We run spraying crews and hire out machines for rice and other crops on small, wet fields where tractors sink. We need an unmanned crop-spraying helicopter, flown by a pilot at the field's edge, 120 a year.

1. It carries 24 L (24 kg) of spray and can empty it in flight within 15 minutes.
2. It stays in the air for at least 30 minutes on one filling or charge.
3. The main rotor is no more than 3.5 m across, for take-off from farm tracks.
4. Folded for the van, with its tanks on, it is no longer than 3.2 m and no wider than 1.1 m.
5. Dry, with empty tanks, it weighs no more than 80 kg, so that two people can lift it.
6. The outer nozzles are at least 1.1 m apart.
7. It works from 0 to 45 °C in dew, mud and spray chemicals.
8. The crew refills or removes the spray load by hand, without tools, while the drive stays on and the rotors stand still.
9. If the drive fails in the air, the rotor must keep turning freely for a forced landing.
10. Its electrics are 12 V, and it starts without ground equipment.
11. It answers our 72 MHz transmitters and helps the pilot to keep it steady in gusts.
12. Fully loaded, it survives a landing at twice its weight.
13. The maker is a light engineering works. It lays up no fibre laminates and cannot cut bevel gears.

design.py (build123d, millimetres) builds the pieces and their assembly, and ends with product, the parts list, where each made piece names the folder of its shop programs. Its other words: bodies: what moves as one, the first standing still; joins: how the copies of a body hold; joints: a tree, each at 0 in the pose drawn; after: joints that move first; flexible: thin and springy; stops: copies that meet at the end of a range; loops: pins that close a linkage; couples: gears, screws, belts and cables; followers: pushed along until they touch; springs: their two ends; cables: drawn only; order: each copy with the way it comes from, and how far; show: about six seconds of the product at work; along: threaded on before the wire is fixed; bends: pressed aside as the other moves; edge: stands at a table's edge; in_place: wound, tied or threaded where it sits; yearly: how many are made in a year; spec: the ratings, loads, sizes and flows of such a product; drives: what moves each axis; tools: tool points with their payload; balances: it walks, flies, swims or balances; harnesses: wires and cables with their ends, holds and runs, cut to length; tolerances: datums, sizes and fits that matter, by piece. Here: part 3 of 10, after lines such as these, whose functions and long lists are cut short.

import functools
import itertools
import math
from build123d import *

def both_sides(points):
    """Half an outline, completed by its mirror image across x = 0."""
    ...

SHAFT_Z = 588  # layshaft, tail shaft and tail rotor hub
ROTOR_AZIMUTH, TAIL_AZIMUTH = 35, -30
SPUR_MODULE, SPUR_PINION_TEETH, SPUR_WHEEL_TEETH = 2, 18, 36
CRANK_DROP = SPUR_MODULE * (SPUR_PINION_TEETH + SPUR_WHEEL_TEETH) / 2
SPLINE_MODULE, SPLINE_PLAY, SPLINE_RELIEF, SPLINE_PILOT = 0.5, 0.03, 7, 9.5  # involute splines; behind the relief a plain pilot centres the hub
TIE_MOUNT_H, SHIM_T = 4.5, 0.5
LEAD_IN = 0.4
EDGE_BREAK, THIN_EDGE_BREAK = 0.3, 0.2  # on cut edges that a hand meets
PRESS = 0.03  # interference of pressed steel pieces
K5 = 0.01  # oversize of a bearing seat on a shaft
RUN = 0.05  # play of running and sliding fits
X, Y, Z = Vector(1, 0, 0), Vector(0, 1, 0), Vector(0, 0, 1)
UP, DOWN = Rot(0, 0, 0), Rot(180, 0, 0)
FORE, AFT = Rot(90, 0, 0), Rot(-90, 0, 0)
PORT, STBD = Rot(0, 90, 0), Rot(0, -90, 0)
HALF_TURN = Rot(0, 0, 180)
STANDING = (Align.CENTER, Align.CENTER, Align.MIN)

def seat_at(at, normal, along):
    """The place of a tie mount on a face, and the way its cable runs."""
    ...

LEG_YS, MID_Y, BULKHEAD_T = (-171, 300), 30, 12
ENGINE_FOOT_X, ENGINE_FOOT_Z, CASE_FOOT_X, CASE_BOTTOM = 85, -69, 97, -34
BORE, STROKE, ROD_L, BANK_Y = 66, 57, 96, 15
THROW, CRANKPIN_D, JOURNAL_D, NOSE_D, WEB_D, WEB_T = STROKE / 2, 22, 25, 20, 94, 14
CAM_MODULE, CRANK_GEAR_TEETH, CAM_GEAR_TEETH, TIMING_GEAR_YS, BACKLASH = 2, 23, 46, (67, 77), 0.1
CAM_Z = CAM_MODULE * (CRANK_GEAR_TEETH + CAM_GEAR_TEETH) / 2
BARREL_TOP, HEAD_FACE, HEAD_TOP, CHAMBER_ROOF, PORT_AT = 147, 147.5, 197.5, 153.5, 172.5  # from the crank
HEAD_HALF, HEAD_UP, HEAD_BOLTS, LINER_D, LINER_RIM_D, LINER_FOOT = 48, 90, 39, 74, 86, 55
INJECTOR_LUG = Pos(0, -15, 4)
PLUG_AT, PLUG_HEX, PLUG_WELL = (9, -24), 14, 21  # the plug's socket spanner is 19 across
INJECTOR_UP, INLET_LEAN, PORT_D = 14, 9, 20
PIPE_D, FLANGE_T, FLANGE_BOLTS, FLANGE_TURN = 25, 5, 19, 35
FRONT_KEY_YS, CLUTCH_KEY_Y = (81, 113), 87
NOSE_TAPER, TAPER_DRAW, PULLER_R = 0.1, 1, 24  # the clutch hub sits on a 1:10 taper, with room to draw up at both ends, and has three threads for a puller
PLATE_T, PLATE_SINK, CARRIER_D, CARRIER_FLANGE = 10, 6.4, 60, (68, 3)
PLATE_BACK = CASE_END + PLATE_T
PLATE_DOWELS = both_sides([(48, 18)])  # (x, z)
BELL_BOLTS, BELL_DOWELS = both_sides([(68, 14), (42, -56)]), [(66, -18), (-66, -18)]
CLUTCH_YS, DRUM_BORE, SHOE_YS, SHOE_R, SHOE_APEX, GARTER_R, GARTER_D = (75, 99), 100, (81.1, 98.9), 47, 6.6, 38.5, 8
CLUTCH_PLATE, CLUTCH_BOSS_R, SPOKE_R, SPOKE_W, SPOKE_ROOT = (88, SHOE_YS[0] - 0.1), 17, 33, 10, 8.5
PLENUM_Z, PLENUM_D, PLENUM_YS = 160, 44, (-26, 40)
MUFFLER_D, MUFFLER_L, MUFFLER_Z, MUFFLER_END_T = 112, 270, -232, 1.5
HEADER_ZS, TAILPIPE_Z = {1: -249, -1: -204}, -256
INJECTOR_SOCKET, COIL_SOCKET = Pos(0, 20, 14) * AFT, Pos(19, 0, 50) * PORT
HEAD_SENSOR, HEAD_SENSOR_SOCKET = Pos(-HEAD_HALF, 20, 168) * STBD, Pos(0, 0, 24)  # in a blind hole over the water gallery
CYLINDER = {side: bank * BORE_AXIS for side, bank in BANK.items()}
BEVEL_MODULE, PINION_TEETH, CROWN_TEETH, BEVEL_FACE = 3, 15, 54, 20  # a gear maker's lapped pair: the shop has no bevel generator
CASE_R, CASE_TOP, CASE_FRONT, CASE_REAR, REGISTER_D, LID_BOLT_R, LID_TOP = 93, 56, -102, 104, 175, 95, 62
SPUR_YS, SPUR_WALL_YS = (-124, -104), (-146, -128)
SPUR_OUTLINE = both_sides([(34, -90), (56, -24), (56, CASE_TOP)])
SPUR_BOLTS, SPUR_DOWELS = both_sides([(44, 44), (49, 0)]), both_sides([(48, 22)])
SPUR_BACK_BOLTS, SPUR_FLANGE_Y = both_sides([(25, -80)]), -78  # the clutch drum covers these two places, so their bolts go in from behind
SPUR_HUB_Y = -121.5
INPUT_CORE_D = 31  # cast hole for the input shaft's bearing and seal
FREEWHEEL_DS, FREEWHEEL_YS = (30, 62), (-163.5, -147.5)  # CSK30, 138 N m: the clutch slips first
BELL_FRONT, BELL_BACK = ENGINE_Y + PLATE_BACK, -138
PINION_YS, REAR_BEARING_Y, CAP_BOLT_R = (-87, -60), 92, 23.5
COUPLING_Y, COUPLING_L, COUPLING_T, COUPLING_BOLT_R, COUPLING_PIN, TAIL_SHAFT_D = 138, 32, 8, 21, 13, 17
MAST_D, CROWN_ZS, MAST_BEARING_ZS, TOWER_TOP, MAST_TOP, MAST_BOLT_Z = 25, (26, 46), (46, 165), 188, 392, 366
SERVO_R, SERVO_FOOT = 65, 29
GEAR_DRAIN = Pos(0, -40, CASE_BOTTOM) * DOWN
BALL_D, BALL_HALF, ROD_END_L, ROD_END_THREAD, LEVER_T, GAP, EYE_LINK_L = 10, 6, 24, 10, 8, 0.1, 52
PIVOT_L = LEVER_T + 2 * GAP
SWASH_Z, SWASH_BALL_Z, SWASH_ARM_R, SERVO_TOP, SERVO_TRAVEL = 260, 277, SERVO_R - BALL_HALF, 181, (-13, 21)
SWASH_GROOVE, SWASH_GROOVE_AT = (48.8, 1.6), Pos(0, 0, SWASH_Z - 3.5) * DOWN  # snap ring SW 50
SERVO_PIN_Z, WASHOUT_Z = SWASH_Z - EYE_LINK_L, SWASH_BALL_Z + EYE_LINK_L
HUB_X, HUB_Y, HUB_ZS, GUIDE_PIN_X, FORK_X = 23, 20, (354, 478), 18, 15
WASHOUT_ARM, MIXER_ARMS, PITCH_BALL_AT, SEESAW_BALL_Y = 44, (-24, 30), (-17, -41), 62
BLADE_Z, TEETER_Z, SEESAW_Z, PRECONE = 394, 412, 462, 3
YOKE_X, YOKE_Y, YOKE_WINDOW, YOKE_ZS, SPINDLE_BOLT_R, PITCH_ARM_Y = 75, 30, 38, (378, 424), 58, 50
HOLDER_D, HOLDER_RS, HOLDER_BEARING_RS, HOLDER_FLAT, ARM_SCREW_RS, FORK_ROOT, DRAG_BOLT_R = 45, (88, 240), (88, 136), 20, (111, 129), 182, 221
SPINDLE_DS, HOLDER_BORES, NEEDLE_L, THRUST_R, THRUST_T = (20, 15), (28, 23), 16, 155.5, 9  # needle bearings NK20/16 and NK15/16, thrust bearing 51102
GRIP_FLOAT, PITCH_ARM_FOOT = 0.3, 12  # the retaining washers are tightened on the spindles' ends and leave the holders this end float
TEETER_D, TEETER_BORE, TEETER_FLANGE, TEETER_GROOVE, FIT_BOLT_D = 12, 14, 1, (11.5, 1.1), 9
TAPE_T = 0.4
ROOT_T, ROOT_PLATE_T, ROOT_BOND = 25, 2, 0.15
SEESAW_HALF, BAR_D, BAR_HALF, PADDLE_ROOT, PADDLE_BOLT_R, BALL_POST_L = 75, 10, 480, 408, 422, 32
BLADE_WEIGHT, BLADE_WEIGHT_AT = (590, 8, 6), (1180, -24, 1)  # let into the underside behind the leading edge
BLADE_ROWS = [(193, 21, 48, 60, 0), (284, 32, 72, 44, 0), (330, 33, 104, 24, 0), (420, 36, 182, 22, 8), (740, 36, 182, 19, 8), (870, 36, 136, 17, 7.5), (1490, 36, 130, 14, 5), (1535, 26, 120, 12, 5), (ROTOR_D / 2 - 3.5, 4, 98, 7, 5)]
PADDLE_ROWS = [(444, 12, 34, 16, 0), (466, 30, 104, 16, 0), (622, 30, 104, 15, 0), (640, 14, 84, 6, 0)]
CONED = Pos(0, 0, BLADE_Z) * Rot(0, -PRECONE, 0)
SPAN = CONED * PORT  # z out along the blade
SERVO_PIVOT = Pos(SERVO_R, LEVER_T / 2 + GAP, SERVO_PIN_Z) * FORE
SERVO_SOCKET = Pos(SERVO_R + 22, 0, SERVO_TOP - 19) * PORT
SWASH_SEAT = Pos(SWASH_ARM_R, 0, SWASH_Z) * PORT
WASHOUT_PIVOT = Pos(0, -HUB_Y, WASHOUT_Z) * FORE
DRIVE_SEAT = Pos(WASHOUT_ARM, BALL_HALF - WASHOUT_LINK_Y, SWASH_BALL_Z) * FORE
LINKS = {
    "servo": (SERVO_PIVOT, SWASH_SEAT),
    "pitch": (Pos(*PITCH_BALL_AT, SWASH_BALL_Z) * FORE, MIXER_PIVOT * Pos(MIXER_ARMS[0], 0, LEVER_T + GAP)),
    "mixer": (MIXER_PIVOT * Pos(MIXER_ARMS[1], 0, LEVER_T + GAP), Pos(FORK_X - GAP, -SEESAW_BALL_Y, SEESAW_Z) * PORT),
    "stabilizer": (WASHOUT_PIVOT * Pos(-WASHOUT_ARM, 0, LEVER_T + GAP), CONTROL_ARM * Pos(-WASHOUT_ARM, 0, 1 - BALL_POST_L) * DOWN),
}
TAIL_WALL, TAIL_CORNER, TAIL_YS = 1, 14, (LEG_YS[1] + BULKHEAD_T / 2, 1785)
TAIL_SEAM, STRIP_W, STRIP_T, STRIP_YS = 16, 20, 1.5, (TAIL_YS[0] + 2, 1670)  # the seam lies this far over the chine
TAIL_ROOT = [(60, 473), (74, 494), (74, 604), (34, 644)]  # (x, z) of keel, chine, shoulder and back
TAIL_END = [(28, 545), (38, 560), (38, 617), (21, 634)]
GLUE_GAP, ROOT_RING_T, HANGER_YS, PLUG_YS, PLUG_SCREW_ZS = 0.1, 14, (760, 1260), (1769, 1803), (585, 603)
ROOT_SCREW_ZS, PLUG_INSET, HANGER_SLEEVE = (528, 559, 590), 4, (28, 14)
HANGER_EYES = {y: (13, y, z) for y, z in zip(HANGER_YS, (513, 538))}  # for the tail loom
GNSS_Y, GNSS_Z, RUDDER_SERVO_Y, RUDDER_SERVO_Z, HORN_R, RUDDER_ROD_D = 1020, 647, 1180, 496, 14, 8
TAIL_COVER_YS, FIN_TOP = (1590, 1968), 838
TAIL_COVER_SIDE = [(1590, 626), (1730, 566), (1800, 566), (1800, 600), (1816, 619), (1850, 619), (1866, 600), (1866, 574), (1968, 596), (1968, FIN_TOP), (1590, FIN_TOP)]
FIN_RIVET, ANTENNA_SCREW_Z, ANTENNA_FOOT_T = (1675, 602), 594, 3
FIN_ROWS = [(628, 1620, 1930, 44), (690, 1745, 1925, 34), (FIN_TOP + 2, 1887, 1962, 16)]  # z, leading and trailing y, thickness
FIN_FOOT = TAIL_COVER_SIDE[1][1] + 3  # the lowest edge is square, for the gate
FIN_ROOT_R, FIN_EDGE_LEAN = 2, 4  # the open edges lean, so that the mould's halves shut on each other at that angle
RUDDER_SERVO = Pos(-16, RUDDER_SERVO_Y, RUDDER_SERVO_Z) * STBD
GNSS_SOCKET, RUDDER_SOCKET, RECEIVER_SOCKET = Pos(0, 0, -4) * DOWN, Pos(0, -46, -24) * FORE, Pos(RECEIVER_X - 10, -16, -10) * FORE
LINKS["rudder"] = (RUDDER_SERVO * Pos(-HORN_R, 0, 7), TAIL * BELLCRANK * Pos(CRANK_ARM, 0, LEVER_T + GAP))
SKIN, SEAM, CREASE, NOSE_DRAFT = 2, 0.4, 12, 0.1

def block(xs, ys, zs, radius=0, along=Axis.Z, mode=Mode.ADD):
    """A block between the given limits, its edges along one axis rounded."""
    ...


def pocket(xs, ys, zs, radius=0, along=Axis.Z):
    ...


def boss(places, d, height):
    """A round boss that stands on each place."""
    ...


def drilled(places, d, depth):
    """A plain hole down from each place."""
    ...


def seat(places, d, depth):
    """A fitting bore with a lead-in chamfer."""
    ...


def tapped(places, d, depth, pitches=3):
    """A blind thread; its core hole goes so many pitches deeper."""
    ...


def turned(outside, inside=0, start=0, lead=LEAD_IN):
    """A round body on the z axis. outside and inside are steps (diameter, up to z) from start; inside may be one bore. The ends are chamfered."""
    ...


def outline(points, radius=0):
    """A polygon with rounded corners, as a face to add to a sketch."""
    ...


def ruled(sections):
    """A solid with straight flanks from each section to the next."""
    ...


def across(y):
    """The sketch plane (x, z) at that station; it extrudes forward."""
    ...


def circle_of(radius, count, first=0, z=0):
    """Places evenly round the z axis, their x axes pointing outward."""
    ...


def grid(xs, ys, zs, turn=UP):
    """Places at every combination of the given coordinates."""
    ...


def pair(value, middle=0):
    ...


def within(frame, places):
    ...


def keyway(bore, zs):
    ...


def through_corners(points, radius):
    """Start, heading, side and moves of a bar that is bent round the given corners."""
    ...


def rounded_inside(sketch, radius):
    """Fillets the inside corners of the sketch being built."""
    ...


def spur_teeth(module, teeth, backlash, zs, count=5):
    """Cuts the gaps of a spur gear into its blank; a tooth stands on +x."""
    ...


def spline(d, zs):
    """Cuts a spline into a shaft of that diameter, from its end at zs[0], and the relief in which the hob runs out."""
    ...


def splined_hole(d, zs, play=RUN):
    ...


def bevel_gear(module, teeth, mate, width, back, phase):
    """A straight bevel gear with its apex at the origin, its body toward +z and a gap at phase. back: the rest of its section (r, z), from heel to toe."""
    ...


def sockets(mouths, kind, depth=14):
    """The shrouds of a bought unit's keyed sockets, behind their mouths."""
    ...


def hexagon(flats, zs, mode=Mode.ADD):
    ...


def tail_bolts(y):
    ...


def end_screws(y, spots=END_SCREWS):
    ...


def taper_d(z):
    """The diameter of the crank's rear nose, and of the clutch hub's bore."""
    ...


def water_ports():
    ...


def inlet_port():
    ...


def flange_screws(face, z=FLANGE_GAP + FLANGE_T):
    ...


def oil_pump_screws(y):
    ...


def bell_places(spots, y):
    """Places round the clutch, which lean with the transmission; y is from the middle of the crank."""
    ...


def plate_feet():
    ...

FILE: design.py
def make_engine_plate():
    with BuildPart() as plate:
        with BuildSketch(across(PLATE_BACK)):
            add(outline(both_sides([(ENGINE_FOOT_X + 16, ENGINE_FOOT_Z - 12), (80, 24), (64, 72), (24, CAM_Z + 22)]), 8))
        extrude(amount=PLATE_T)
        drilled(Pos(0, PLATE_BACK, 0) * AFT, 44.3, PLATE_T)
        drilled(end_screws(PLATE_BACK), 6.6, PLATE_T)
        drilled(end_screws(PLATE_BACK), 11, PLATE_SINK)
        drilled(end_screws(PLATE_BACK, PLATE_DOWELS), 6, PLATE_T)
        drilled(Pos(0, PLATE_BACK, CAM_Z) * AFT, 9, PLATE_T)
        drilled(oil_pump_screws(PLATE_BACK), 5, PLATE_T)
        drilled(bell_places(BELL_BOLTS + BELL_DOWELS, PLATE_BACK), 6, PLATE_T)
        drilled(plate_feet(), 8, PLATE_T)
    return plate.part


def make_spark_plug():
    with BuildPart() as plug:
        turned([(10, 0), (13.5, 12), (9, 40)], start=CHAMBER_ROOF - PORT_AT)
        hexagon(PLUG_HEX, (4, 11))
    return plug.part


def make_ignition_coil():
    with BuildPart() as coil:
        turned([(16, 60)], [(9, 40), (0, 60)], 14)
        sockets([COIL_SOCKET], "Superseal 2")
    return coil.part


def make_injector():
    with BuildPart() as injector:
        turned([(11, 0), (17, 24), (8, 36)], start=-24)
        block(pair(6), (INJECTOR_LUG.position.Y - 6, 0), (0, 4), 5)
        drilled(INJECTOR_LUG, 5.5, 4)
        sockets([INJECTOR_SOCKET], "Superseal 2")
    return injector.part


def make_temperature_sensor():
    with BuildPart() as sensor:
        turned([(8, 0), (11, 12)], start=-12)
        hexagon(19, (0, 6))
        sockets([HEAD_SENSOR_SOCKET], "Superseal 2")
    return sensor.part


def water_elbows(side):
    """Inlet and outlet of a barrel, both turned forward."""
    return [CYLINDER[side] * port * (UP if side < 0 else HALF_TURN) for port in water_ports()]


def elbow_barb():
    return Pos(26, 0, 13) * PORT


def make_hose_elbow():
    with BuildPart() as elbow:
        turned([(12, 0), (15, 21)], start=-5.5)
        hexagon(16, (0, 5))
        drilled(Pos(0, 0, -5.5) * DOWN, 8.6, 23)
        barbs([elbow_barb()], 12, 18, 3)
    return elbow.part


def make_port_flange(thickness=FLANGE_T, bore=PIPE_D + 0.2):
    with BuildPart() as flange:
        with BuildSketch(mode=Mode.PRIVATE) as plan:
            Circle(PIPE_D / 2 + 4)
            SlotCenterToCenter(2 * FLANGE_BOLTS, 14)
        extrude(rounded_inside(plan, 6), thickness)
        drilled(Pos(0, 0, thickness), bore, thickness)
        drilled(flange_screws(UP, thickness), 5.5, thickness)
    return flange.part


def make_port_gasket(thickness):
    return make_port_flange(thickness, PORT_D + 3)


def intake_y():
    return BANK_Y + inlet_port().position.X


def intake_bends():
    return through_corners([(PORT_AT, intake_y(), HEAD_UP + 1), (PORT_AT, intake_y(), PLENUM_Z), (14, intake_y(), PLENUM_Z)], 2 * PIPE_D)


def throttle_screws(x, z=-6):
    return [Pos(x, 0, z) * PORT, Pos(-x, 0, z) * STBD]


def make_plenum():
    with BuildPart() as plenum:
        turned([(PLENUM_D, PLENUM_YS[1])], [(0, PLENUM_YS[0] - 3), (PLENUM_D - 4, PLENUM_YS[1])], PLENUM_YS[0] - 5)
        drilled([Pos(PLENUM_D / 2, 0, intake_y()) * PORT, Pos(-PLENUM_D / 2, 0, -intake_y()) * STBD], PIPE_D + 0.2, 12)
        drilled(throttle_screws(PLENUM_D / 2, PLENUM_YS[1] - 6), 4.3, 4)
    return plenum.part


def header_bends(side):
    return through_corners([(PORT_AT, 0, -HEAD_HALF - 1), (PORT_AT, 0, HEADER_ZS[side]), (60, 0, HEADER_ZS[side])], 1.5 * PIPE_D)


def tailpipe_bends():
    return through_corners([(20, 0, TAILPIPE_Z), (-PORT_AT - 2, 0, TAILPIPE_Z), (-PORT_AT - 2, -76, TAILPIPE_Z)], 1.5 * PIPE_D)


def make_muffler_end(holes):
    with BuildPart() as end:
        Cylinder(MUFFLER_D / 2 - 1.1, MUFFLER_END_T)
        drilled([Pos(0, z - MUFFLER_Z, 2) for z in holes], PIPE_D + 0.2, 4)
    return end.part


def make_muffler_baffle():
    with BuildPart() as baffle:
        add(make_muffler_end([TAILPIPE_Z]))
        drilled(grid((-38, -26, 26, 38), (-14, 0, 14), 2), 8, 4)
    return baffle.part


def clutch_hub_blank():
    front, back = CLUTCH_YS
    flank = [(taper_d(z) / 2, z) for z in (front + LEAD_IN, back)]
    with BuildPart() as hub:
        turned([CLUTCH_PLATE, (2 * SPOKE_R, back)], start=front)
        revolve(Plane.XZ * outline([(0, front), (flank[0][0] + LEAD_IN, front), *flank, (0, back)]), Axis.Z, mode=Mode.SUBTRACT)
    return hub.part


def clutch_hub_bays():
    """The floors of the three bays between the spokes."""
    with BuildSketch(mode=Mode.PRIVATE) as star:
        Circle(CLUTCH_BOSS_R)
        with PolarLocations(SPOKE_R, 3):
            Rectangle(2 * SPOKE_R, SPOKE_W)
    with BuildSketch(Plane.XY.offset(CLUTCH_PLATE[1]), mode=Mode.PRIVATE) as bays:
        Circle(CLUTCH_PLATE[0] / 2)
        add(rounded_inside(star, SPOKE_ROOT), mode=Mode.SUBTRACT)
    return bays.sketch


def make_clutch_hub():
    with BuildPart() as hub:
        add(clutch_hub_blank())
        extrude(clutch_hub_bays(), CLUTCH_YS[1] - CLUTCH_PLATE[1], dir=Z, mode=Mode.SUBTRACT)
        keyway(taper_d(CLUTCH_KEY_Y), CLUTCH_YS)
        tapped(circle_of(PULLER_R, 3, z=CLUTCH_YS[1]), 5, 10)
    return hub.part


def shoe_sector(inner, outer):
    """A ring's third that slides out between two of the hub's spokes."""
    with BuildSketch() as sector:
        Circle(outer)
        Circle(inner, mode=Mode.SUBTRACT)
        add(Pos(SHOE_APEX, 0, 0) * outline([(0, 0), (60 / math.sqrt(3), -60), (64, 0), (60 / math.sqrt(3), 60)]), mode=Mode.INTERSECT)
    return Pos(0, 0, SHOE_YS[0]) * sector.sketch


def make_clutch_shoe():
    with BuildPart() as shoe:
        extrude(shoe_sector(23, SHOE_R), SHOE_YS[1] - SHOE_YS[0])
        with BuildSketch(Plane.XY.offset(SHOE_YS[1])):
            Circle(GARTER_R + GARTER_D / 2 + 0.5)
            Circle(GARTER_R - GARTER_D / 2, mode=Mode.SUBTRACT)
        extrude(amount=-GARTER_D, mode=Mode.SUBTRACT)
    return shoe.part


def make_clutch_lining():
    with BuildPart() as lining:
        extrude(shoe_sector(SHOE_R, DRUM_BORE / 2), SHOE_YS[1] - SHOE_YS[0])
    return lining.part


def make_garter_spring():
    with BuildPart() as spring:
        Torus(GARTER_R, GARTER_D / 2)
    return spring.part


# ---------------------------------------------------------------- transmission


def spur_bolts(y, spots=SPUR_BOLTS):
    return [Pos(x, y, z) * FORE for x, z in spots]


def spur_back_bolts(y):
    return [Pos(x, y, z) * AFT for x, z in SPUR_BACK_BOLTS]


def case_plan(feet):
    with BuildSketch(mode=Mode.PRIVATE) as plan:
        Circle(CASE_R)
        with PolarLocations(LID_BOLT_R, 6):
            Circle(8)
        if feet:
            with Locations((0, MID_Y)):
                SlotCenterToCenter(2 * CASE_FOOT_X, 20)
    return rounded_inside(plan, 4)


def gear_case_casting(stock=0):
    with BuildPart() as case:
        extrude(Pos(0, 0, CASE_BOTTOM) * case_plan(True), 100)
        extrude(across(SPUR_FLANGE_Y) * outline([(x, z + 20 * (z > 0)) for x, z in SPUR_OUTLINE], 8), SPUR_FLANGE_Y - CASE_FRONT + stock)
        block(pair(30), (80, CASE_REAR + stock), (-30, 90), 20, Axis.Y)
        pocket(pair(120), pair(120), (CASE_TOP + stock, 100))
        drilled(Pos(0, 0, CASE_BOTTOM + 5) * DOWN, 2 * CASE_R - 13, 100)
        boss(GEAR_DRAIN * DOWN, 16, 8)
    return case.part


def make_gear_case():
    with BuildPart() as case:
        add(gear_case_casting())
        seat(Pos(0, 0, CASE_TOP), REGISTER_D, 5)
        tapped(circle_of(LID_BOLT_R, 6, z=CASE_TOP), 6, 12.5)
        tapped(spur_bolts(CASE_FRONT), 6, 14)
        drilled(spur_back_bolts(SPUR_FLANGE_Y), 6.6, SPUR_FLANGE_Y - CASE_FRONT)
        drilled(grid(pair(CASE_FOOT_X), MID_Y, CASE_TOP), 7.5, 100)
        drilled(spur_bolts(CASE_FRONT, SPUR_DOWELS), 6, 8.5)
        seat(Pos(0, CASE_FRONT, 0) * FORE, 52, 26)  # 6205 bearing
        seat(Pos(0, CASE_FRONT, -CRANK_DROP) * FORE, 32, 9)  # 6002 bearing
        drilled(Pos(0, CASE_FRONT, -CRANK_DROP) * FORE, 26, 11)
        seat(Pos(0, CASE_REAR, 0) * AFT, 35, CASE_REAR - REAR_BEARING_Y)  # 6003 bearing
        drilled(Pos(0, CASE_REAR, 0) * AFT, 30, 26)
        tapped(within(AFT, circle_of(CAP_BOLT_R, 3, -90, CASE_REAR)), 4, 10)
        drilled(GEAR_DRAIN, 8, 8)
    return case.part


def servo_screws(z):
    return [servo * place for servo in circle_of(SERVO_R, 3, -90) for place in grid(0, pair(SERVO_FOOT), z)]


def mast_tower_casting(stock=0):
    with BuildPart() as tower:
        extrude(Pos(0, 0, CASE_TOP - stock) * case_plan(False), LID_TOP - CASE_TOP + stock)
        turned([(REGISTER_D - RUN + 2 * stock, CASE_TOP)], 160, CASE_TOP - 4 - stock, lead=0)
        boss(Pos(0, 0, MAST_BEARING_ZS[0] - stock), 62, TOWER_TOP - MAST_BEARING_ZS[0] + 2 * stock)
        for turn in circle_of(0, 3, 90):
            extrude(turn * across(2.5).location * outline([(28, LID_TOP - 1), (84, LID_TOP - 1), (28, 160)]), 5)
        Hole(23)
    return tower.part


def breather_place():
    return Rot(0, 0, -42) * Pos(72, 0, LID_TOP)


def make_mast_tower():
    with BuildPart() as tower:
        add(mast_tower_casting())
        seat(Pos(0, 0, MAST_BEARING_ZS[0]) * DOWN, 52, 15)  # 6205 bearings
        seat(Pos(0, 0, TOWER_TOP), 52, TOWER_TOP - MAST_BEARING_ZS[1])
        drilled(circle_of(LID_BOLT_R, 6, z=LID_TOP), 6.6, 6)
        drilled(servo_screws(LID_TOP), 5, 6)
        drilled(breather_place(), 8, 6)
    return tower.part


def clutch_housing_casting(stock=0):
    with BuildPart() as housing:
        extrude(across(CASE_FRONT + stock) * outline(SPUR_OUTLINE, 8), CASE_FRONT + stock - SPUR_WALL_YS[0])
        with BuildSketch(mode=Mode.PRIVATE) as bell:
            Circle(62)
            for spot in BELL_BOLTS + BELL_DOWELS:
                SlotCenterPoint(Vector(spot) * 0.85, spot, 13)
        extrude(Pos(0, 0, -CRANK_DROP) * across(BELL_BACK).location * rounded_inside(bell, 3), BELL_BACK - BELL_FRONT + stock)
        drilled(Pos(0, SPUR_WALL_YS[0], -CRANK_DROP) * AFT, 114, 70)
        pocket(pair(21), (BELL_FRONT - 10, BELL_FRONT + 25), (-8, 20), 4)  # room for the oil pump
        with BuildSketch(mode=Mode.PRIVATE) as room:
            Circle(41)
            SlotCenterPoint((0, -CRANK_DROP / 2), (0, -CRANK_DROP), 50)
        extrude(across(CASE_FRONT + stock) * rounded_inside(room, 4), CASE_FRONT + stock - SPUR_WALL_YS[1], mode=Mode.SUBTRACT)
        drilled(Pos(0, SPUR_WALL_YS[1], -CRANK_DROP) * AFT, INPUT_CORE_D, 20)  # cored, so that the bearing wall freezes before the rim that feeds it
    return housing.part


def make_clutch_housing():
    with BuildPart() as housing:
        add(clutch_housing_casting())
        seat(Pos(0, SPUR_WALL_YS[1], -CRANK_DROP) * AFT, 42, 12.1)  # 6004 bearing
        drilled(Pos(0, SPUR_WALL_YS[1], -CRANK_DROP) * AFT, 35, 20)
        drilled(spur_bolts(SPUR_WALL_YS[0]), 6.6, 50)
        tapped(spur_back_bolts(CASE_FRONT), 6, 14)
        drilled([place * DOWN for place in spur_bolts(CASE_FRONT, SPUR_DOWELS)], 6, 8.5)
        drilled([Pos(x, BELL_BACK, z - CRANK_DROP) * AFT for x, z in BELL_BOLTS], 6.6, 70)
        drilled([Pos(x, BELL_FRONT, z - CRANK_DROP) * FORE for x, z in BELL_DOWELS], 6, 8.5)
    return housing.part

def make_layshaft():
    end = COUPLING_Y - COUPLING_T / 2
    with BuildPart() as shaft:
        turned([(NOSE_D + K5, PINION_YS[1]), (22.5, REAR_BEARING_Y), (TAIL_SHAFT_D + K5, end - 1)], start=SPUR_HUB_Y + 0.3)
        tapped(Pos(0, 0, SPUR_HUB_Y + 0.3) * DOWN, 5, 12)
        spline(NOSE_D, (SPUR_HUB_Y, PINION_YS[1] - SPLINE_PILOT))
        drilled(Pos(0, 9, end - COUPLING_PIN) * AFT, 5, 18)
    return shaft.part


def make_spur_wheel():
    with BuildPart() as wheel:
        turned([(SPUR_MODULE * (SPUR_WHEEL_TEETH + 2), SPUR_YS[1]), (32, CASE_FRONT)], [(30, SPUR_HUB_Y), (0, CASE_FRONT)], SPUR_YS[0])
        spur_teeth(SPUR_MODULE, SPUR_WHEEL_TEETH, BACKLASH, SPUR_YS)
        splined_hole(NOSE_D, (SPUR_YS[0], CASE_FRONT))
    return wheel.part


def make_input_shaft():
    with BuildPart() as shaft:
        turned([(NOSE_D + PRESS, FREEWHEEL_YS[1]), (NOSE_D + K5, SPUR_WALL_YS[1]), (26, SPUR_YS[0]), (SPUR_MODULE * (SPUR_PINION_TEETH + 2), SPUR_YS[1]), (19, CASE_FRONT), (15 + K5, CASE_FRONT + 9)], start=FREEWHEEL_YS[0])
        spline(NOSE_D, (FREEWHEEL_YS[0], FREEWHEEL_YS[1] - SPLINE_PILOT))
        spur_teeth(SPUR_MODULE, SPUR_PINION_TEETH, BACKLASH, SPUR_YS)
    return shaft.part


def make_freewheel_hub():
    front, back = FREEWHEEL_YS
    with BuildPart() as hub:
        turned([(FREEWHEEL_DS[0] + 2 * K5, back)], [(0, back - SPLINE_PILOT), (NOSE_D, back)], front)  # n6
        splined_hole(NOSE_D, (front, back - SPLINE_PILOT), -PRESS / 4)  # tight on the teeth and on the pilot
    return hub.part


def make_clutch_drum():
    front, back = FREEWHEEL_YS
    with BuildPart() as drum:
        turned([(DRUM_BORE + 7, front), (76, back)], [(DRUM_BORE, front - 3.5), (54, front), (FREEWHEEL_DS[1] - PRESS, back)], -196)  # N6
    return drum.part


def make_bevel_pinion():
    """Its own hub runs in the front bearing."""
    toe, back, end, hub = -PINION_YS[1], -PINION_YS[0] - SHIM_T, -CASE_FRONT - 0.5, (25 + K5) / 2
    with BuildPart() as pinion:
        bevel_gear(BEVEL_MODULE, PINION_TEETH, CROWN_TEETH, BEVEL_FACE, [(16, back), (hub, back), (hub, end), (0, end), (0, toe), (13.4, toe)], -90)
        drilled(Pos(0, 0, toe) * DOWN, NOSE_D, SPLINE_PILOT + 0.5)
        splined_hole(NOSE_D, (toe + SPLINE_PILOT + 0.5, end))
    return pinion.part


def make_crown_wheel():
    low, high = CROWN_ZS[0], CROWN_ZS[1] - SHIM_T
    with BuildPart() as crown:
        bevel_gear(BEVEL_MODULE, CROWN_TEETH, PINION_TEETH, BEVEL_FACE, [(76, 33), (26, 35), (16.5, high), (0, high), (0, low), (54, low)], -90 - ROTOR_AZIMUTH)
        drilled(circle_of(39, 6, z=high), 22, 20)
        drilled(Pos(0, 0, high), MAST_D, SPLINE_PILOT)
        splined_hole(MAST_D, (low, high - SPLINE_PILOT))
    return crown.part


def make_mast():
    foot = CROWN_ZS[0] + 0.5
    with BuildPart() as mast:
        turned([(MAST_D + K5, MAST_BEARING_ZS[1] + 15), (30, TOWER_TOP + 2), (MAST_D - RUN, MAST_TOP)], start=foot, lead=0.8)
        spline(MAST_D, (foot, CROWN_ZS[1] - SPLINE_PILOT))
        tapped(Pos(0, 0, foot) * DOWN, 8, 16)
        drilled(Pos(0, MAST_D / 2, MAST_BOLT_Z) * AFT, FIT_BOLT_D, MAST_D)
    return mast.part


def make_seal_cap():
    with BuildPart() as cap:
        turned([(35 - RUN, 0), (57, 8)], [(30, 1), (35, 8)], -1.9)
        drilled(circle_of(CAP_BOLT_R, 3, -90, 8), 4.5, 8)
    return cap.part


def make_coupling_flange():
    with BuildPart() as flange:
        turned([(58, 6), (24, COUPLING_L - 1), (22, COUPLING_L)], TAIL_SHAFT_D)
        drilled(grid(pair(COUPLING_BOLT_R), 0, 6), 5, 6)
        drilled(grid(0, pair(COUPLING_BOLT_R), 6), 11, 6)
        drilled(Pos(0, 12, COUPLING_PIN) * AFT, 5, 24)
    return flange.part


def make_coupling_disc():
    """Loops of cord in the rubber run from bush to bush; the bushes stand proud, so that the disc is free to flex."""
    with BuildPart() as disc:
        turned([(58, COUPLING_T - 1)], 18, 1, 0)
        boss(circle_of(COUPLING_BOLT_R, 4), 10, COUPLING_T)
        drilled(circle_of(COUPLING_BOLT_R, 4, z=COUPLING_T), 6, COUPLING_T)
    return disc.part


# ---------------------------------------------------------------- linkage


def ball_on(seat_place):
    return seat_place * Pos(0, 0, BALL_HALF)


def eye_on(pivot):
    return pivot * Pos(0, 0, PIVOT_L / 2)


def aimed(at, target):
    """A place on at with z toward the target, and x as near as it can be to at's own z."""
    along, pin = (target.position - at.position).normalized(), Plane(at).z_dir
    return Plane(at.position, pin - along * pin.dot(along), along).location


def link_end(name, end):
    return aimed(ball_on(LINKS[name][end]), ball_on(LINKS[name][1 - end]))


def rod_length(name):
    a, b = (ball_on(place).position for place in LINKS[name])
    return math.floor((a - b).length) - 2 * (ROD_END_L - ROD_END_THREAD + 1)


def make_rod_end():
    with BuildPart() as end:
        boss(Pos(-2, 0, 0) * PORT, 14, 4)
        with Locations((0, 0, 6)):
            Cone(1.9, 3.5, 6, align=STANDING)
        boss(Pos(0, 0, 12), 7, ROD_END_L - 12)
        Sphere(BALL_D / 2 + 0.04, rotation=(0, 90, 0), mode=Mode.SUBTRACT)
        drilled(Pos(0, 0, ROD_END_L), 4, ROD_END_THREAD)
    return end.part


def make_rod_end_ball():
    with BuildPart() as ball:
        Sphere(BALL_D / 2)
        Cylinder(2.8, 2 * BALL_HALF)
        Hole(2.05)
    return ball.part


def make_link_eye():
    reach = EYE_LINK_L - ROD_END_L - 2
    with BuildPart() as eye:
        with BuildSketch(mode=Mode.PRIVATE) as side:
            Circle(6)
            add(outline(both_sides([(4, 0), (4, reach)])))
        extrude(Plane.YZ * rounded_inside(side, 5), LEVER_T / 2, both=True)
        drilled(Pos(LEVER_T / 2, 0, 0) * PORT, 7, LEVER_T)
        tapped(Pos(0, 0, reach), 4, 10)
    return eye.part


def make_lever(arms):
    """A lever on a bush, with an M4 thread at the end of each arm."""
    with BuildPart() as lever:
        with BuildSketch(mode=Mode.PRIVATE) as side:
            Circle(7.5)
            for x in arms:
                SlotCenterPoint((x / 2, 0), (x, 0), 9)
        extrude(Pos(0, 0, GAP) * rounded_inside(side, 6), LEVER_T)
        drilled(Pos(0, 0, PIVOT_L), 7, PIVOT_L)
        drilled(grid(arms, 0, PIVOT_L), 4, PIVOT_L)
    return lever.part


# ---------------------------------------------------------------- rotor head


def make_sliding_servo():
    with BuildPart() as case:
        block(pair(13, SERVO_R), pair(SERVO_FOOT + 6), (LID_TOP, LID_TOP + 5), 5)
        block((SERVO_R - 22, SERVO_R + 18), pair(22), (LID_TOP, SERVO_TOP - 9), 7)
        boss(Pos(SERVO_R, 0, SERVO_TOP - 9), 22, 9)
        sockets([SERVO_SOCKET], "M8", 8)
        drilled(Pos(SERVO_R, 0, SERVO_TOP), 12 + RUN, 70)
        drilled(grid(SERVO_R, pair(SERVO_FOOT), LID_TOP + 5), 5.5, 5)
    return case.part


def make_servo_ram():
    with BuildPart() as ram:
        boss(Pos(SERVO_R, 0, SERVO_TOP - 55), 12, 72)
        block(pair(6, SERVO_R), (0, PIVOT_L / 2 + 9), (SERVO_TOP + 14, SERVO_TOP + 17))
        block(pair(6, SERVO_R), (PIVOT_L / 2, PIVOT_L / 2 + 9), (SERVO_TOP + 14, SERVO_PIN_Z + 6))
        drilled(SERVO_PIVOT, 4, 9)
    return ram.part


def swash_keepers():
    return circle_of(36.6, 3, 60, SWASH_Z + 3.5)


def make_lower_swash_ring():
    with BuildPart() as ring:
        with BuildSketch(mode=Mode.PRIVATE) as plan:
            Circle(41.5)
            with PolarLocations(SWASH_ARM_R / 2, 3):
                Rectangle(SWASH_ARM_R, 12)
        extrude(Pos(0, 0, SWASH_Z - 6) * rounded_inside(plan, 9), 9.5)
        seat(Pos(0, 0, SWASH_Z + 3.5), 65, 7)  # 6810 bearing
        drilled(Pos(0, 0, SWASH_Z), 61, 10)
        tapped([turn * SWASH_SEAT for turn in circle_of(0, 3)], 4, 10)
        drilled(swash_keepers(), 5, 10)
    return ring.part


def upper_ring_seats():
    return [turn * place for turn in circle_of(0, 2) for place in (DRIVE_SEAT, LINKS["pitch"][0])]


def make_upper_swash_ring():
    drive_y, (pitch_x, pitch_y), under = DRIVE_SEAT.position.Y, PITCH_BALL_AT, SWASH_GROOVE_AT.position.Z
    with BuildPart() as ring:
        with BuildSketch(mode=Mode.PRIVATE) as plan:
            Circle(27)
            with PolarLocations(0, 2):
                add(outline([(0, drive_y), (WASHOUT_ARM + 6, drive_y), (WASHOUT_ARM + 6, drive_y + 10), (0, drive_y + 10)], 3))
                add(outline([(pitch_x - 6, 0), (pitch_x - 6, pitch_y), (pitch_x + 6, pitch_y), (pitch_x + 6, 0)], 2))
        extrude(Pos(0, 0, SWASH_BALL_Z - 5) * rounded_inside(plan, 6), 10)
        turned([(50 + K5, under - SWASH_GROOVE[1]), (SWASH_GROOVE[0], under), (50 + K5, SWASH_Z + 3.5), (54, SWASH_BALL_Z + 8)], start=under - 3, lead=0)
        seat(Pos(0, 0, SWASH_BALL_Z + 8), 42, 16)  # spherical bearing GE25
        drilled(Pos(0, 0, SWASH_BALL_Z + 5), 39, 30)
        tapped(upper_ring_seats(), 4, 10)
    return ring.part


def make_swash_ball():
    with BuildPart() as ball:
        Sphere(17.75)
        Cylinder(20, 20, mode=Mode.INTERSECT)
        Hole(MAST_D / 2)
    return ball.part


def make_swash_ball_race():
    with BuildPart() as race:
        Cylinder(21 + PRESS / 2, 16)
        Sphere(17.78, mode=Mode.SUBTRACT)
    return race.part


def make_mast_boot():
    top, folds, step = WASHOUT_Z - 10, 10, 3.4
    wave = [(25 - 5 * (k % 2) - 7 * (k == 0), top - k * step) for k in range(folds + 1)]
    with BuildPart() as boot:
        revolve(Plane.XZ * outline([*wave, *((r - 1.5, z) for r, z in wave[::-1])]), Axis.Z)
    return boot.part


def make_washout_slider():
    with BuildPart() as slider:
        block(pair(HUB_X), pair(HUB_Y), pair(10, WASHOUT_Z), 10)
        seat(Pos(0, 0, WASHOUT_Z + 10), MAST_D, 20)
        drilled(grid(pair(GUIDE_PIN_X), 0, WASHOUT_Z + 10), 4.2, 20)
        drilled(WASHOUT_PIVOT, 4, 2 * HUB_Y)
    return slider.part


def make_rotor_hub():
    with BuildPart() as hub:
        extrude(Plane.YZ * outline(both_sides([(HUB_Y, HUB_ZS[0]), (HUB_Y, 436), (9, HUB_ZS[1])]), 4), HUB_X, both=True)
        pocket(pair(FORK_X), pair(30), (438, 500), 6.5, Axis.Y)
        seat(Pos(0, 0, HUB_ZS[0]) * DOWN, MAST_D, MAST_TOP - HUB_ZS[0])
        drilled(grid(pair(GUIDE_PIN_X), 0, HUB_ZS[0], DOWN), 4, 10)
        drilled(Pos(0, HUB_Y, MAST_BOLT_Z) * AFT, FIT_BOLT_D, 2 * HUB_Y)
        seat(Pos(0, HUB_Y, TEETER_Z) * AFT, TEETER_D, 2 * HUB_Y)
        drilled(Pos(HUB_X, 0, SEESAW_Z) * PORT, 7, 2 * HUB_X)
    return hub.part


def make_yoke():
    low, high = ((CONED * Pos(YOKE_X, 0, z)).position for z in pair(15))
    flat = [(CONED * Pos(YOKE_WINDOW + 6, 0, z)).position for z in pair(15)]
    side = [(20, YOKE_ZS[0]), *((p.X, p.Z) for p in (flat[0], low, high, flat[1])), (14, YOKE_ZS[1])]
    with BuildPart() as yoke:
        extrude(Plane.XZ * outline(both_sides(side), 3), YOKE_Y, both=True)
        pocket(pair(YOKE_WINDOW), pair(HUB_Y + GAP + TEETER_FLANGE), (370, 430), 5.5)
        seat(Pos(0, YOKE_Y, TEETER_Z) * AFT, TEETER_BORE, 2 * YOKE_Y)
        for turn in circle_of(0, 2):
            drilled(turn * SPAN * Pos(0, 0, YOKE_X), SPINDLE_DS[0], YOKE_X - YOKE_WINDOW + 1)
            drilled(turn * CONED * Pos(SPINDLE_BOLT_R, 0, 15), FIT_BOLT_D, 30)
    return yoke.part


def make_teeter_damper():
    with BuildPart() as damper:
        block((HUB_X, YOKE_WINDOW), pair(14), (380, 400), 2, Axis.X)
    return damper.part


def make_teeter_bush():
    with BuildPart() as bush:
        turned([(20, TEETER_FLANGE), (TEETER_BORE + PRESS, YOKE_Y - HUB_Y - GAP)], TEETER_D + PRESS + RUN, lead=0.2)
    return bush.part


def make_teeter_pin():
    (groove, width), d, near = TEETER_GROOVE, TEETER_D + PRESS, YOKE_Y + 2 * GAP
    with BuildPart() as pin:
        turned([(d, -near - width), (groove, -near), (d, near), (groove, near + width), (d, YOKE_Y + 3.5)], start=-YOKE_Y - 3.5)
    return pin.part


def make_spindle():
    """One diameter from the yoke through the inner bearing; it tapers between the bearings, as the bending falls."""
    (root, tip), start, end = ((d - K5) / 2 for d in SPINDLE_DS), YOKE_WINDOW + 4, THRUST_R + THRUST_T
    section = [(0, start), (root - LEAD_IN, start), (root, start + LEAD_IN), (root, HOLDER_BEARING_RS[0] + NEEDLE_L + 2), (tip, HOLDER_BEARING_RS[1] - 2),
               (tip, end - LEAD_IN), (tip - LEAD_IN, end), (0, end)]
    with BuildPart() as spindle:
        revolve(Plane.XZ * outline(section), Axis.Z)
        tapped(Pos(0, 0, end), 8, 16)
        drilled(Pos(10, 0, SPINDLE_BOLT_R) * PORT, FIT_BOLT_D, 20)
    return spindle.part


def holder_blank():
    with BuildPart() as holder:
        (inner, outer), (wide, narrow) = HOLDER_BEARING_RS, HOLDER_BORES
        turned([(HOLDER_D, HOLDER_RS[1])], [(wide - PRESS, inner + NEEDLE_L), (narrow + 1, outer), (narrow - PRESS, outer + NEEDLE_L), (19, THRUST_R), (28.4, HOLDER_RS[1])], HOLDER_RS[0])
    return holder.part


def make_blade_holder():
    with BuildPart() as holder:
        add(holder_blank())
        pocket(pair(ROOT_T / 2 + ROOT_PLATE_T + RUN), pair(30), (FORK_ROOT, 260), 8.5, Axis.Y)
        pocket(pair(30), (-30, -HOLDER_FLAT), (80, ARM_SCREW_RS[1] + 12))
        for side in (1, -1):
            pocket((side * HOLDER_FLAT, side * 40), pair(30), (DRAG_BOLT_R - 19, 260), 8.5, Axis.Y)
        drilled(grid(0, -HOLDER_FLAT, ARM_SCREW_RS, FORE), 5, 12)
        drilled(Pos(30, 0, DRAG_BOLT_R) * PORT, 10.1, 60)
    return holder.part


def pitch_arm_screws():
    return grid(ARM_SCREW_RS, -HOLDER_FLAT - PITCH_ARM_FOOT, 0, FORE)


def make_pitch_arm():
    end, back = ARM_SCREW_RS[1] + 10, -HOLDER_FLAT - PITCH_ARM_FOOT
    with BuildPart() as arm:
        extrude(outline([(end, -HOLDER_FLAT), (92, -HOLDER_FLAT), (82, -30), (72, 9 - PITCH_ARM_Y), (-9, 9 - PITCH_ARM_Y), (-9, -PITCH_ARM_Y), (78, -PITCH_ARM_Y), (98, back), (end, back)], 3), 7, both=True)
        drilled(pitch_arm_screws(), 5.5, PITCH_ARM_FOOT)
        drilled(Pos(0, -PITCH_ARM_Y, 0) * FORE, 4, 9)
    return arm.part


def aerofoil(radius, lead, chord, thickness, angle, edge=1.2):
    """A NACA four-digit section at that radius along x, its leading edge toward -y and raised by angle."""
    def half(f):
        return 5 * (thickness - 0.3 * edge) * (0.2969 * math.sqrt(f) - 0.126 * f - 0.3516 * f ** 2 + 0.2843 * f ** 3 - 0.1036 * f ** 4) + f * edge / 2

    shares = [(k / 7) ** 2 for k in range(8)]
    spots = [*((f, half(f)) for f in shares[::-1]), *((f, -half(f)) for f in shares[1:])]
    points = [Vector(radius, f * chord - lead, z).rotate(Axis.X, -angle) for f, z in spots]
    return Wire([Edge.make_spline(points, parameters=list(range(len(points)))), Edge.make_line(points[-1], points[0])])


def blade_root_outline():
    return outline([(BLADE_ROWS[0][0], -19), (BLADE_ROWS[0][0], 17), (BLADE_ROWS[1][0], 19), (BLADE_ROWS[1][0], -28)], 5)


def blade_weight_slot():
    """The floor of the slot."""
    length, width, height = BLADE_WEIGHT
    with BuildSketch(Pos(BLADE_WEIGHT_AT) * Pos(0, 0, height / 2 + ROOT_BOND) * DOWN, mode=Mode.PRIVATE) as slot:
        SlotCenterToCenter(length, width + 2 * ROOT_BOND)
    return slot.sketch


def blade_blank():
    with BuildPart() as blade:
        add(Solid.make_loft([aerofoil(*row) for row in BLADE_ROWS], True))
        for side in (1, -1):
            pocket((0, BLADE_ROWS[2][0]), pair(80), (side * (ROOT_T / 2 - ROOT_BOND), side * 40))
        drilled(Pos(DRAG_BOLT_R, 0, ROOT_T), 16, 2 * ROOT_T)
    return blade.part


def make_main_blade():
    with BuildPart() as blade:
        add(blade_blank())
        extrude(blade_weight_slot(), 20, mode=Mode.SUBTRACT)
    return blade.part


def make_blade_weight():
    with BuildPart() as weight:
        Box(*BLADE_WEIGHT[::-1])
    return weight.part


def make_blade_tape():
    """It wraps the leading edge and closes the weight's slot."""
    def section(radius, lead, chord, thickness, angle):
        inner, outer = (aerofoil(radius, lead + t, chord + 2 * t, thickness + 2 * t, angle).edges().sort_by(SortBy.LENGTH)[-1].trim(0.27, 0.73) for t in (0.02, TAPE_T))
        return Wire([inner, Edge.make_line(inner @ 1, outer @ 1), outer, Edge.make_line(outer @ 0, inner @ 0)])

    with BuildPart() as tape:
        add(Solid.make_loft([section(*row) for row in BLADE_ROWS[5:7]], True))
    return tape.part


def make_blade_root_plate():
    with BuildPart() as plate:
        extrude(blade_root_outline(), ROOT_PLATE_T)
        drilled(Pos(DRAG_BOLT_R, 0, ROOT_PLATE_T), 16, ROOT_PLATE_T)
    return plate.part


def seesaw_threads():
    return grid(FORK_X - GAP, 0, (0, SEESAW_BALL_Y), PORT) + grid(GAP - FORK_X, 0, (0, -SEESAW_BALL_Y), STBD)


def make_seesaw():
    with BuildPart() as seesaw:
        turned([(32, -52), (20, -14), (32, 14), (20, 52), (32, SEESAW_HALF)], [(19, 5 - SEESAW_HALF), (14, SEESAW_HALF - 5), (19, SEESAW_HALF)], -SEESAW_HALF)  # 6800 bearings
        for side in (1, -1):
            pocket((side * (FORK_X - GAP), side * 20), pair(20), pair(80))
        drilled(seesaw_threads(), 4, 10)
    return seesaw.part


def bar_holes(radius):
    return grid(0, BAR_D / 2, pair(radius), AFT)


def make_stabilizer_bar():
    with BuildPart() as bar:
        Cylinder(BAR_D / 2, 2 * BAR_HALF)
        drilled(bar_holes(SEESAW_HALF + GAP + 5), 3, BAR_D)
        drilled(bar_holes(PADDLE_BOLT_R), 4.2, BAR_D)
    return bar.part


def make_stabilizer_arm():
    with BuildPart() as arm:
        with BuildSketch(mode=Mode.PRIVATE) as side:
            Circle(10)
            SlotCenterPoint((-WASHOUT_ARM / 2, 0), (0, 0), 9)
        extrude(Pos(0, 0, 1) * rounded_inside(side, 8), LEVER_T)
        boss(UP, 13, 1)
        drilled(Pos(0, 0, 9), BAR_D + RUN, 9)
        drilled(Pos(-WASHOUT_ARM, 0, 9), 4, 9)
        drilled(Pos(0, 10, 5) * AFT, 3, 20)
    return arm.part


def make_paddle():
    with BuildPart() as paddle:
        add(Solid.make_loft([aerofoil(*row) for row in PADDLE_ROWS], True))
        hollow = [aerofoil(r, lead - 2.5, chord - 22, t - 3.6, 0) for r, (_, lead, chord, t, _) in zip((BAR_HALF + 1, PADDLE_ROWS[2][0]), PADDLE_ROWS[1:])]
        add(Solid.make_loft(hollow, True), mode=Mode.SUBTRACT)
        block((PADDLE_ROOT, PADDLE_ROWS[0][0] + 8), pair(9), pair(9), 5, Axis.X)
        drilled(Pos(PADDLE_ROOT, 0, 0) * STBD, BAR_D + 0.3, BAR_HALF - PADDLE_ROOT + 2)
        drilled(Pos(PADDLE_BOLT_R, 0, 9), 4.4, 18)
    return paddle.part


# ---------------------------------------------------------------- tail body


def tail_corners(y):
    share = min(max((y - TAIL_YS[0]) / (TAIL_YS[1] - TAIL_YS[0]), 0), 1)
    return [(a + (c - a) * share, b + (d - b) * share) for (a, b), (c, d) in zip(TAIL_ROOT, TAIL_END)]


def tail_polygon(y, grow=0, corners=None, ridge=0):
    ring = [Vector(p) for p in both_sides(corners or tail_corners(y))]
    ring[4:4] = [Vector(0, ring[3].Y + ridge)] * bool(ridge)
    normals = [(b - a).cross(Z).normalized() for a, b in zip(ring, [*ring[1:], ring[0]])]
    moved = [p + (m + n) * (grow / (1 + m.dot(n))) for p, m, n in zip(ring, [normals[-1], *normals], normals)]
    return [(p.X, p.Y) for p in moved]


def tail_section(y, grow=0, corners=None, ridge=0):
    return across(y) * outline(tail_polygon(y, grow, corners, ridge), TAIL_CORNER + grow)


def tail_solid(grow=0, ys=TAIL_YS):
    return ruled([tail_section(y, grow) for y in ys])


def tail_seam(y):
    x, z = tail_corners(y)[1]
    return Vector(x, y, z + TAIL_SEAM)


def tail_shell_corners(y, up):
    """The middle of a shell's sheet, from seam to seam."""
    corners = [Vector(x, y, z) for x, z in tail_polygon(y, -TAIL_WALL / 2)]
    folds = corners[2:6] if up > 0 else corners[6:] + corners[:2]
    first, last = (Vector(p.X, y, tail_seam(y).Z + up * GAP) for p in (folds[0], folds[-1]))
    return [first, *folds, last]


def on_tail_sides(y, zs, beyond):
    """Places square to both flanks of the tail body."""
    taper = math.degrees(math.atan2(TAIL_ROOT[1][0] - TAIL_END[1][0], TAIL_YS[1] - TAIL_YS[0]))
    return [Pos(side * tail_corners(y)[1][0], y, z) * Rot(0, 0, side * taper) * turn * Pos(0, 0, beyond) for side, turn in ((1, PORT), (-1, STBD)) for z in zs]


def root_screws(beyond=0):
    return on_tail_sides(TAIL_YS[0] + ROOT_RING_T / 2, ROOT_SCREW_ZS, beyond)


def plug_screws(beyond=0):
    return on_tail_sides((PLUG_YS[0] + TAIL_YS[1]) / 2, PLUG_SCREW_ZS, beyond)


def fin_rivets(beyond=0):
    return on_tail_sides(FIN_RIVET[0], FIN_RIVET[1:], beyond)


def antenna_saddle_screws(beyond=0):
    return [place for y in pair(52, GNSS_Y) for place in on_tail_sides(y, [ANTENNA_SCREW_Z], beyond)]


def tail_cable_holes():
    """Under the satellite antenna, ahead of the rudder servo and ahead of the gearbox."""
    return [Pos(0, GNSS_Y, tail_corners(GNSS_Y)[3][1] + 1), *(Pos(x, y, tail_corners(y)[0][1] - 1) * DOWN for x, y in ((10, RUDDER_SERVO_Y - 130), (0, 1690)))]


def make_tail_shell(up):
    """The back (1) or the keel (-1) of the tail body."""
    seam = [(p.Y + past, p.Z + up * GAP) for p, past in zip(map(tail_seam, TAIL_YS), pair(GAP))]
    stations = [(TAIL_YS[0], -THIN_EDGE_BREAK), (TAIL_YS[0] + THIN_EDGE_BREAK, 0), (TAIL_YS[1] - THIN_EDGE_BREAK, 0), (TAIL_YS[1], -THIN_EDGE_BREAK)]
    with BuildPart() as shell:
        add(ruled([tail_section(y, grow) for y, grow in stations]))
        add(tail_solid(-TAIL_WALL), mode=Mode.SUBTRACT)
        extrude(Plane.YZ * outline([*seam, *((y, z - up * 200) for y, z in seam[::-1])]), 100, both=True, mode=Mode.SUBTRACT)
        drilled(plug_screws(1) + root_screws(1), 4.5, 4)
        drilled(fin_rivets(1), 4, 4)
        drilled(antenna_saddle_screws(1), 2.2, 4)
        drilled(tail_cable_holes(), 16, 4)
    return shell.part


def seam_strips():
    along = tail_seam(STRIP_YS[1]) - tail_seam(STRIP_YS[0])
    starts = on_tail_sides(STRIP_YS[0], [tail_seam(STRIP_YS[0]).Z], GLUE_GAP)
    return [seat_at(start.position, Plane(start).z_dir, (side * along.X, along.Y, along.Z)) for start, side in zip(starts, (1, -1))]


def make_tail_seam_strip():
    with BuildPart() as strip:
        block((0, STRIP_YS[1] - STRIP_YS[0]), pair(STRIP_W / 2), (0, STRIP_T), 6)
        chamfer(strip.faces().sort_by(Axis.Z)[-1].edges(), EDGE_BREAK)
    return strip.part


def make_tail_end_ring():
    with BuildPart() as ring:
        add(tail_solid(-TAIL_WALL - GLUE_GAP, (PLUG_YS[0], TAIL_YS[1])))
        extrude(tail_section(TAIL_YS[1], -PLUG_INSET), TAIL_YS[1] - PLUG_YS[0], dir=-Y, mode=Mode.SUBTRACT)
        drilled(plug_screws(), 4.5, 8)
    return ring.part


def make_grommet():
    with BuildPart() as grommet:
        turned([(17, -TAIL_WALL - 1.5), (16, -0.5), (20, 1.5)], 12, -TAIL_WALL - 4.5)
    return grommet.part


def make_tail_root_ring():
    with BuildPart() as ring:
        add(tail_solid(-TAIL_WALL - GLUE_GAP, (TAIL_YS[0], TAIL_YS[0] + ROOT_RING_T)))
        extrude(across(TAIL_YS[0]) * outline(both_sides([(47, 487), (50, 592), (20, 613)]), 12), ROOT_RING_T, dir=Y, mode=Mode.SUBTRACT)
        drilled(tail_bolts(TAIL_YS[0]), 6, ROOT_RING_T)
        tapped(root_screws(), 4, 9)
    return ring.part


def make_shaft_hanger(y):
    with BuildPart() as hanger:
        add(tail_solid(0, pair(8, y)))
        add(tail_solid(-TAIL_WALL - 3, pair(9, y)), mode=Mode.SUBTRACT)
        block(pair(80), pair(5, y), pair(2, SHAFT_Z))
        block(pair(2), pair(5, y), pair(120, SHAFT_Z))
        boss(Pos(0, y - 8, SHAFT_Z) * AFT, HANGER_SLEEVE[0] + 8, 16)
        boss(Pos(HANGER_EYES[y]) * Pos(0, -5, 0) * AFT, 24, 10)
        add(tail_solid(-TAIL_WALL - GLUE_GAP, pair(9, y)), mode=Mode.INTERSECT)
        drilled(Pos(HANGER_EYES[y]) * Pos(0, 8, 0) * AFT, 18, 16)
        seat(Pos(0, y + 8, SHAFT_Z) * AFT, HANGER_SLEEVE[0] + 2 * GLUE_GAP, HANGER_SLEEVE[1])  # the steel sleeve of a needle bearing, bonded in line on a mandrel
        drilled(Pos(0, y + 8, SHAFT_Z) * AFT, 20, 16)
    return hanger.part


def gnss_screws(z):
    return grid(pair(30), pair(52, GNSS_Y), GNSS_Z + z)


def make_antenna_saddle():
    with BuildPart() as saddle:
        block(pair(38), pair(60, GNSS_Y), (GNSS_Z - 9, GNSS_Z), 8)
        for y in pair(52, GNSS_Y):
            extrude(across(y + 8) * outline(both_sides([(63, ANTENNA_SCREW_Z - 7), (63, 622), (40, GNSS_Z)]), 3), 16)
        add(tail_solid(GLUE_GAP, pair(70, GNSS_Y)), mode=Mode.SUBTRACT)
        drilled(gnss_screws(0), 2.2, 7.5)
        drilled(antenna_saddle_screws(ANTENNA_FOOT_T + 6), 6.5, 6)
        drilled(antenna_saddle_screws(ANTENNA_FOOT_T), 3.2, 4)
        drilled(Pos(0, GNSS_Y, GNSS_Z), 24, 12)
    return saddle.part


def make_satellite_antenna():
    with BuildPart() as antenna:
        Cylinder(46, 26, align=STANDING)
        fillet(antenna.edges().sort_by(Axis.Z)[-1], 18)
        block(pair(38), pair(60), (0, 2.5), 8)
        sockets([GNSS_SOCKET], "JST PA 4", 8)
        drilled(grid(pair(30), pair(52), 2.5), 3.2, 2.5)
    return antenna.part


def rudder_servo_screws(z):
    return grid(0, pair(42, -12), z)


def make_rudder_servo():
    with BuildPart() as servo:
        block(pair(13), pair(30, -12), (-40, 0), 4)
        block(pair(8), pair(48, -12), (-40, -36), 4)
        sockets([RUDDER_SOCKET], "M8", 8)
        drilled(UP, 8 + RUN, 8)
        drilled(rudder_servo_screws(-36), 4.3, 4)
    return servo.part


def make_rudder_servo_horn():
    with BuildPart() as horn:
        boss(Pos(0, 0, -8), 8, 12)
        block((-HORN_R - 5, 5), pair(5), (2, 7), 4.5)
        drilled(Pos(-HORN_R, 0, 7), 4, 5)
    return horn.part


def make_rudder_servo_saddle():
    ys, x = pair(50, RUDDER_SERVO_Y - 12), RUDDER_SERVO.position.X + 40
    with BuildPart() as saddle:
        block((-10, 36), ys, (RUDDER_SERVO_Z + 14, RUDDER_SERVO_Z + 26), 5)
        block((x, x + 5), ys, (RUDDER_SERVO_Z - 13, RUDDER_SERVO_Z + 20), 5, Axis.X)
        add(tail_solid(GLUE_GAP, pair(80, RUDDER_SERVO_Y)), mode=Mode.SUBTRACT)
        drilled(within(RUDDER_SERVO, rudder_servo_screws(-40)), 4.4, 5)
    return saddle.part


def fin_solid(inset):
    """The left half of the fin."""
    def section(z, lead, trail, t):
        nose, heel = (1.6, lead + 5 * inset + 0.6), (0.3 * t - inset, trail - inset)
        face = outline([(0, nose[1] - 0.6), nose, (t / 2 - inset, lead + 0.4 * (trail - lead)), heel, (0, heel[1] + 0.6)])
        return Pos(0, 0, z - inset) * face.fillet_2d(1.4, [face.vertices().sort_by_distance(corner)[0] for corner in (nose, heel)])

    return ruled([section(*row) for row in FIN_ROWS])


def tail_cover_solid(grow):
    end = [(10, 560), (22, 574), (22, 622), (11, 640)]
    return ruled([*(tail_section(y, grow, ridge=0.6) for y in (TAIL_COVER_YS[0] - 5, TAIL_YS[1], 1870)), tail_section(TAIL_COVER_YS[1] + 2, grow, end, 0.6)])


def fin_side_view(points=TAIL_COVER_SIDE):
    return Solid.extrude_taper(Plane.YZ * outline(points), X * 60, FIN_EDGE_LEAN)


def fin_hollow(wall=SKIN):
    y, z = TAIL_COVER_YS[1] - wall, FIN_TOP - wall
    limits = fin_side_view([(1500, 500), (y, 500), (y, z), (1500, z)])
    with BuildPart() as hollow:
        for body, axis in ((tail_cover_solid(SKIN + GLUE_GAP - wall), Axis.Y), (fin_solid(wall), Axis.Z)):
            room = (body & limits).solid()
            add(room.fillet(SKIN / 2, room.faces().sort_by(axis)[-1].edges().filter_by(lambda edge: edge.center().X > GAP)))
    return hollow.part


def make_tail_fin_half(side):  # one piece with the gearbox cover
    with BuildPart() as fin:
        add(tail_cover_solid(SKIN + GLUE_GAP))
        split(bisect_by=Plane.YZ)
        add(fin_solid(0))
        fillet(fin.edges(Select.NEW).filter_by(lambda edge: edge.center().X > SKIN), FIN_ROOT_R)
        add(fin_hollow(), mode=Mode.SUBTRACT)
        add(fin_side_view(), mode=Mode.INTERSECT)
        split(bisect_by=Plane.XY.offset(FIN_FOOT))
        drilled(plug_screws(3), 4.5, 4)
        drilled(fin_rivets(3), 5, 4)
        if side < 0:
            mirror(about=Plane.YZ, mode=Mode.REPLACE)
    return fin.part
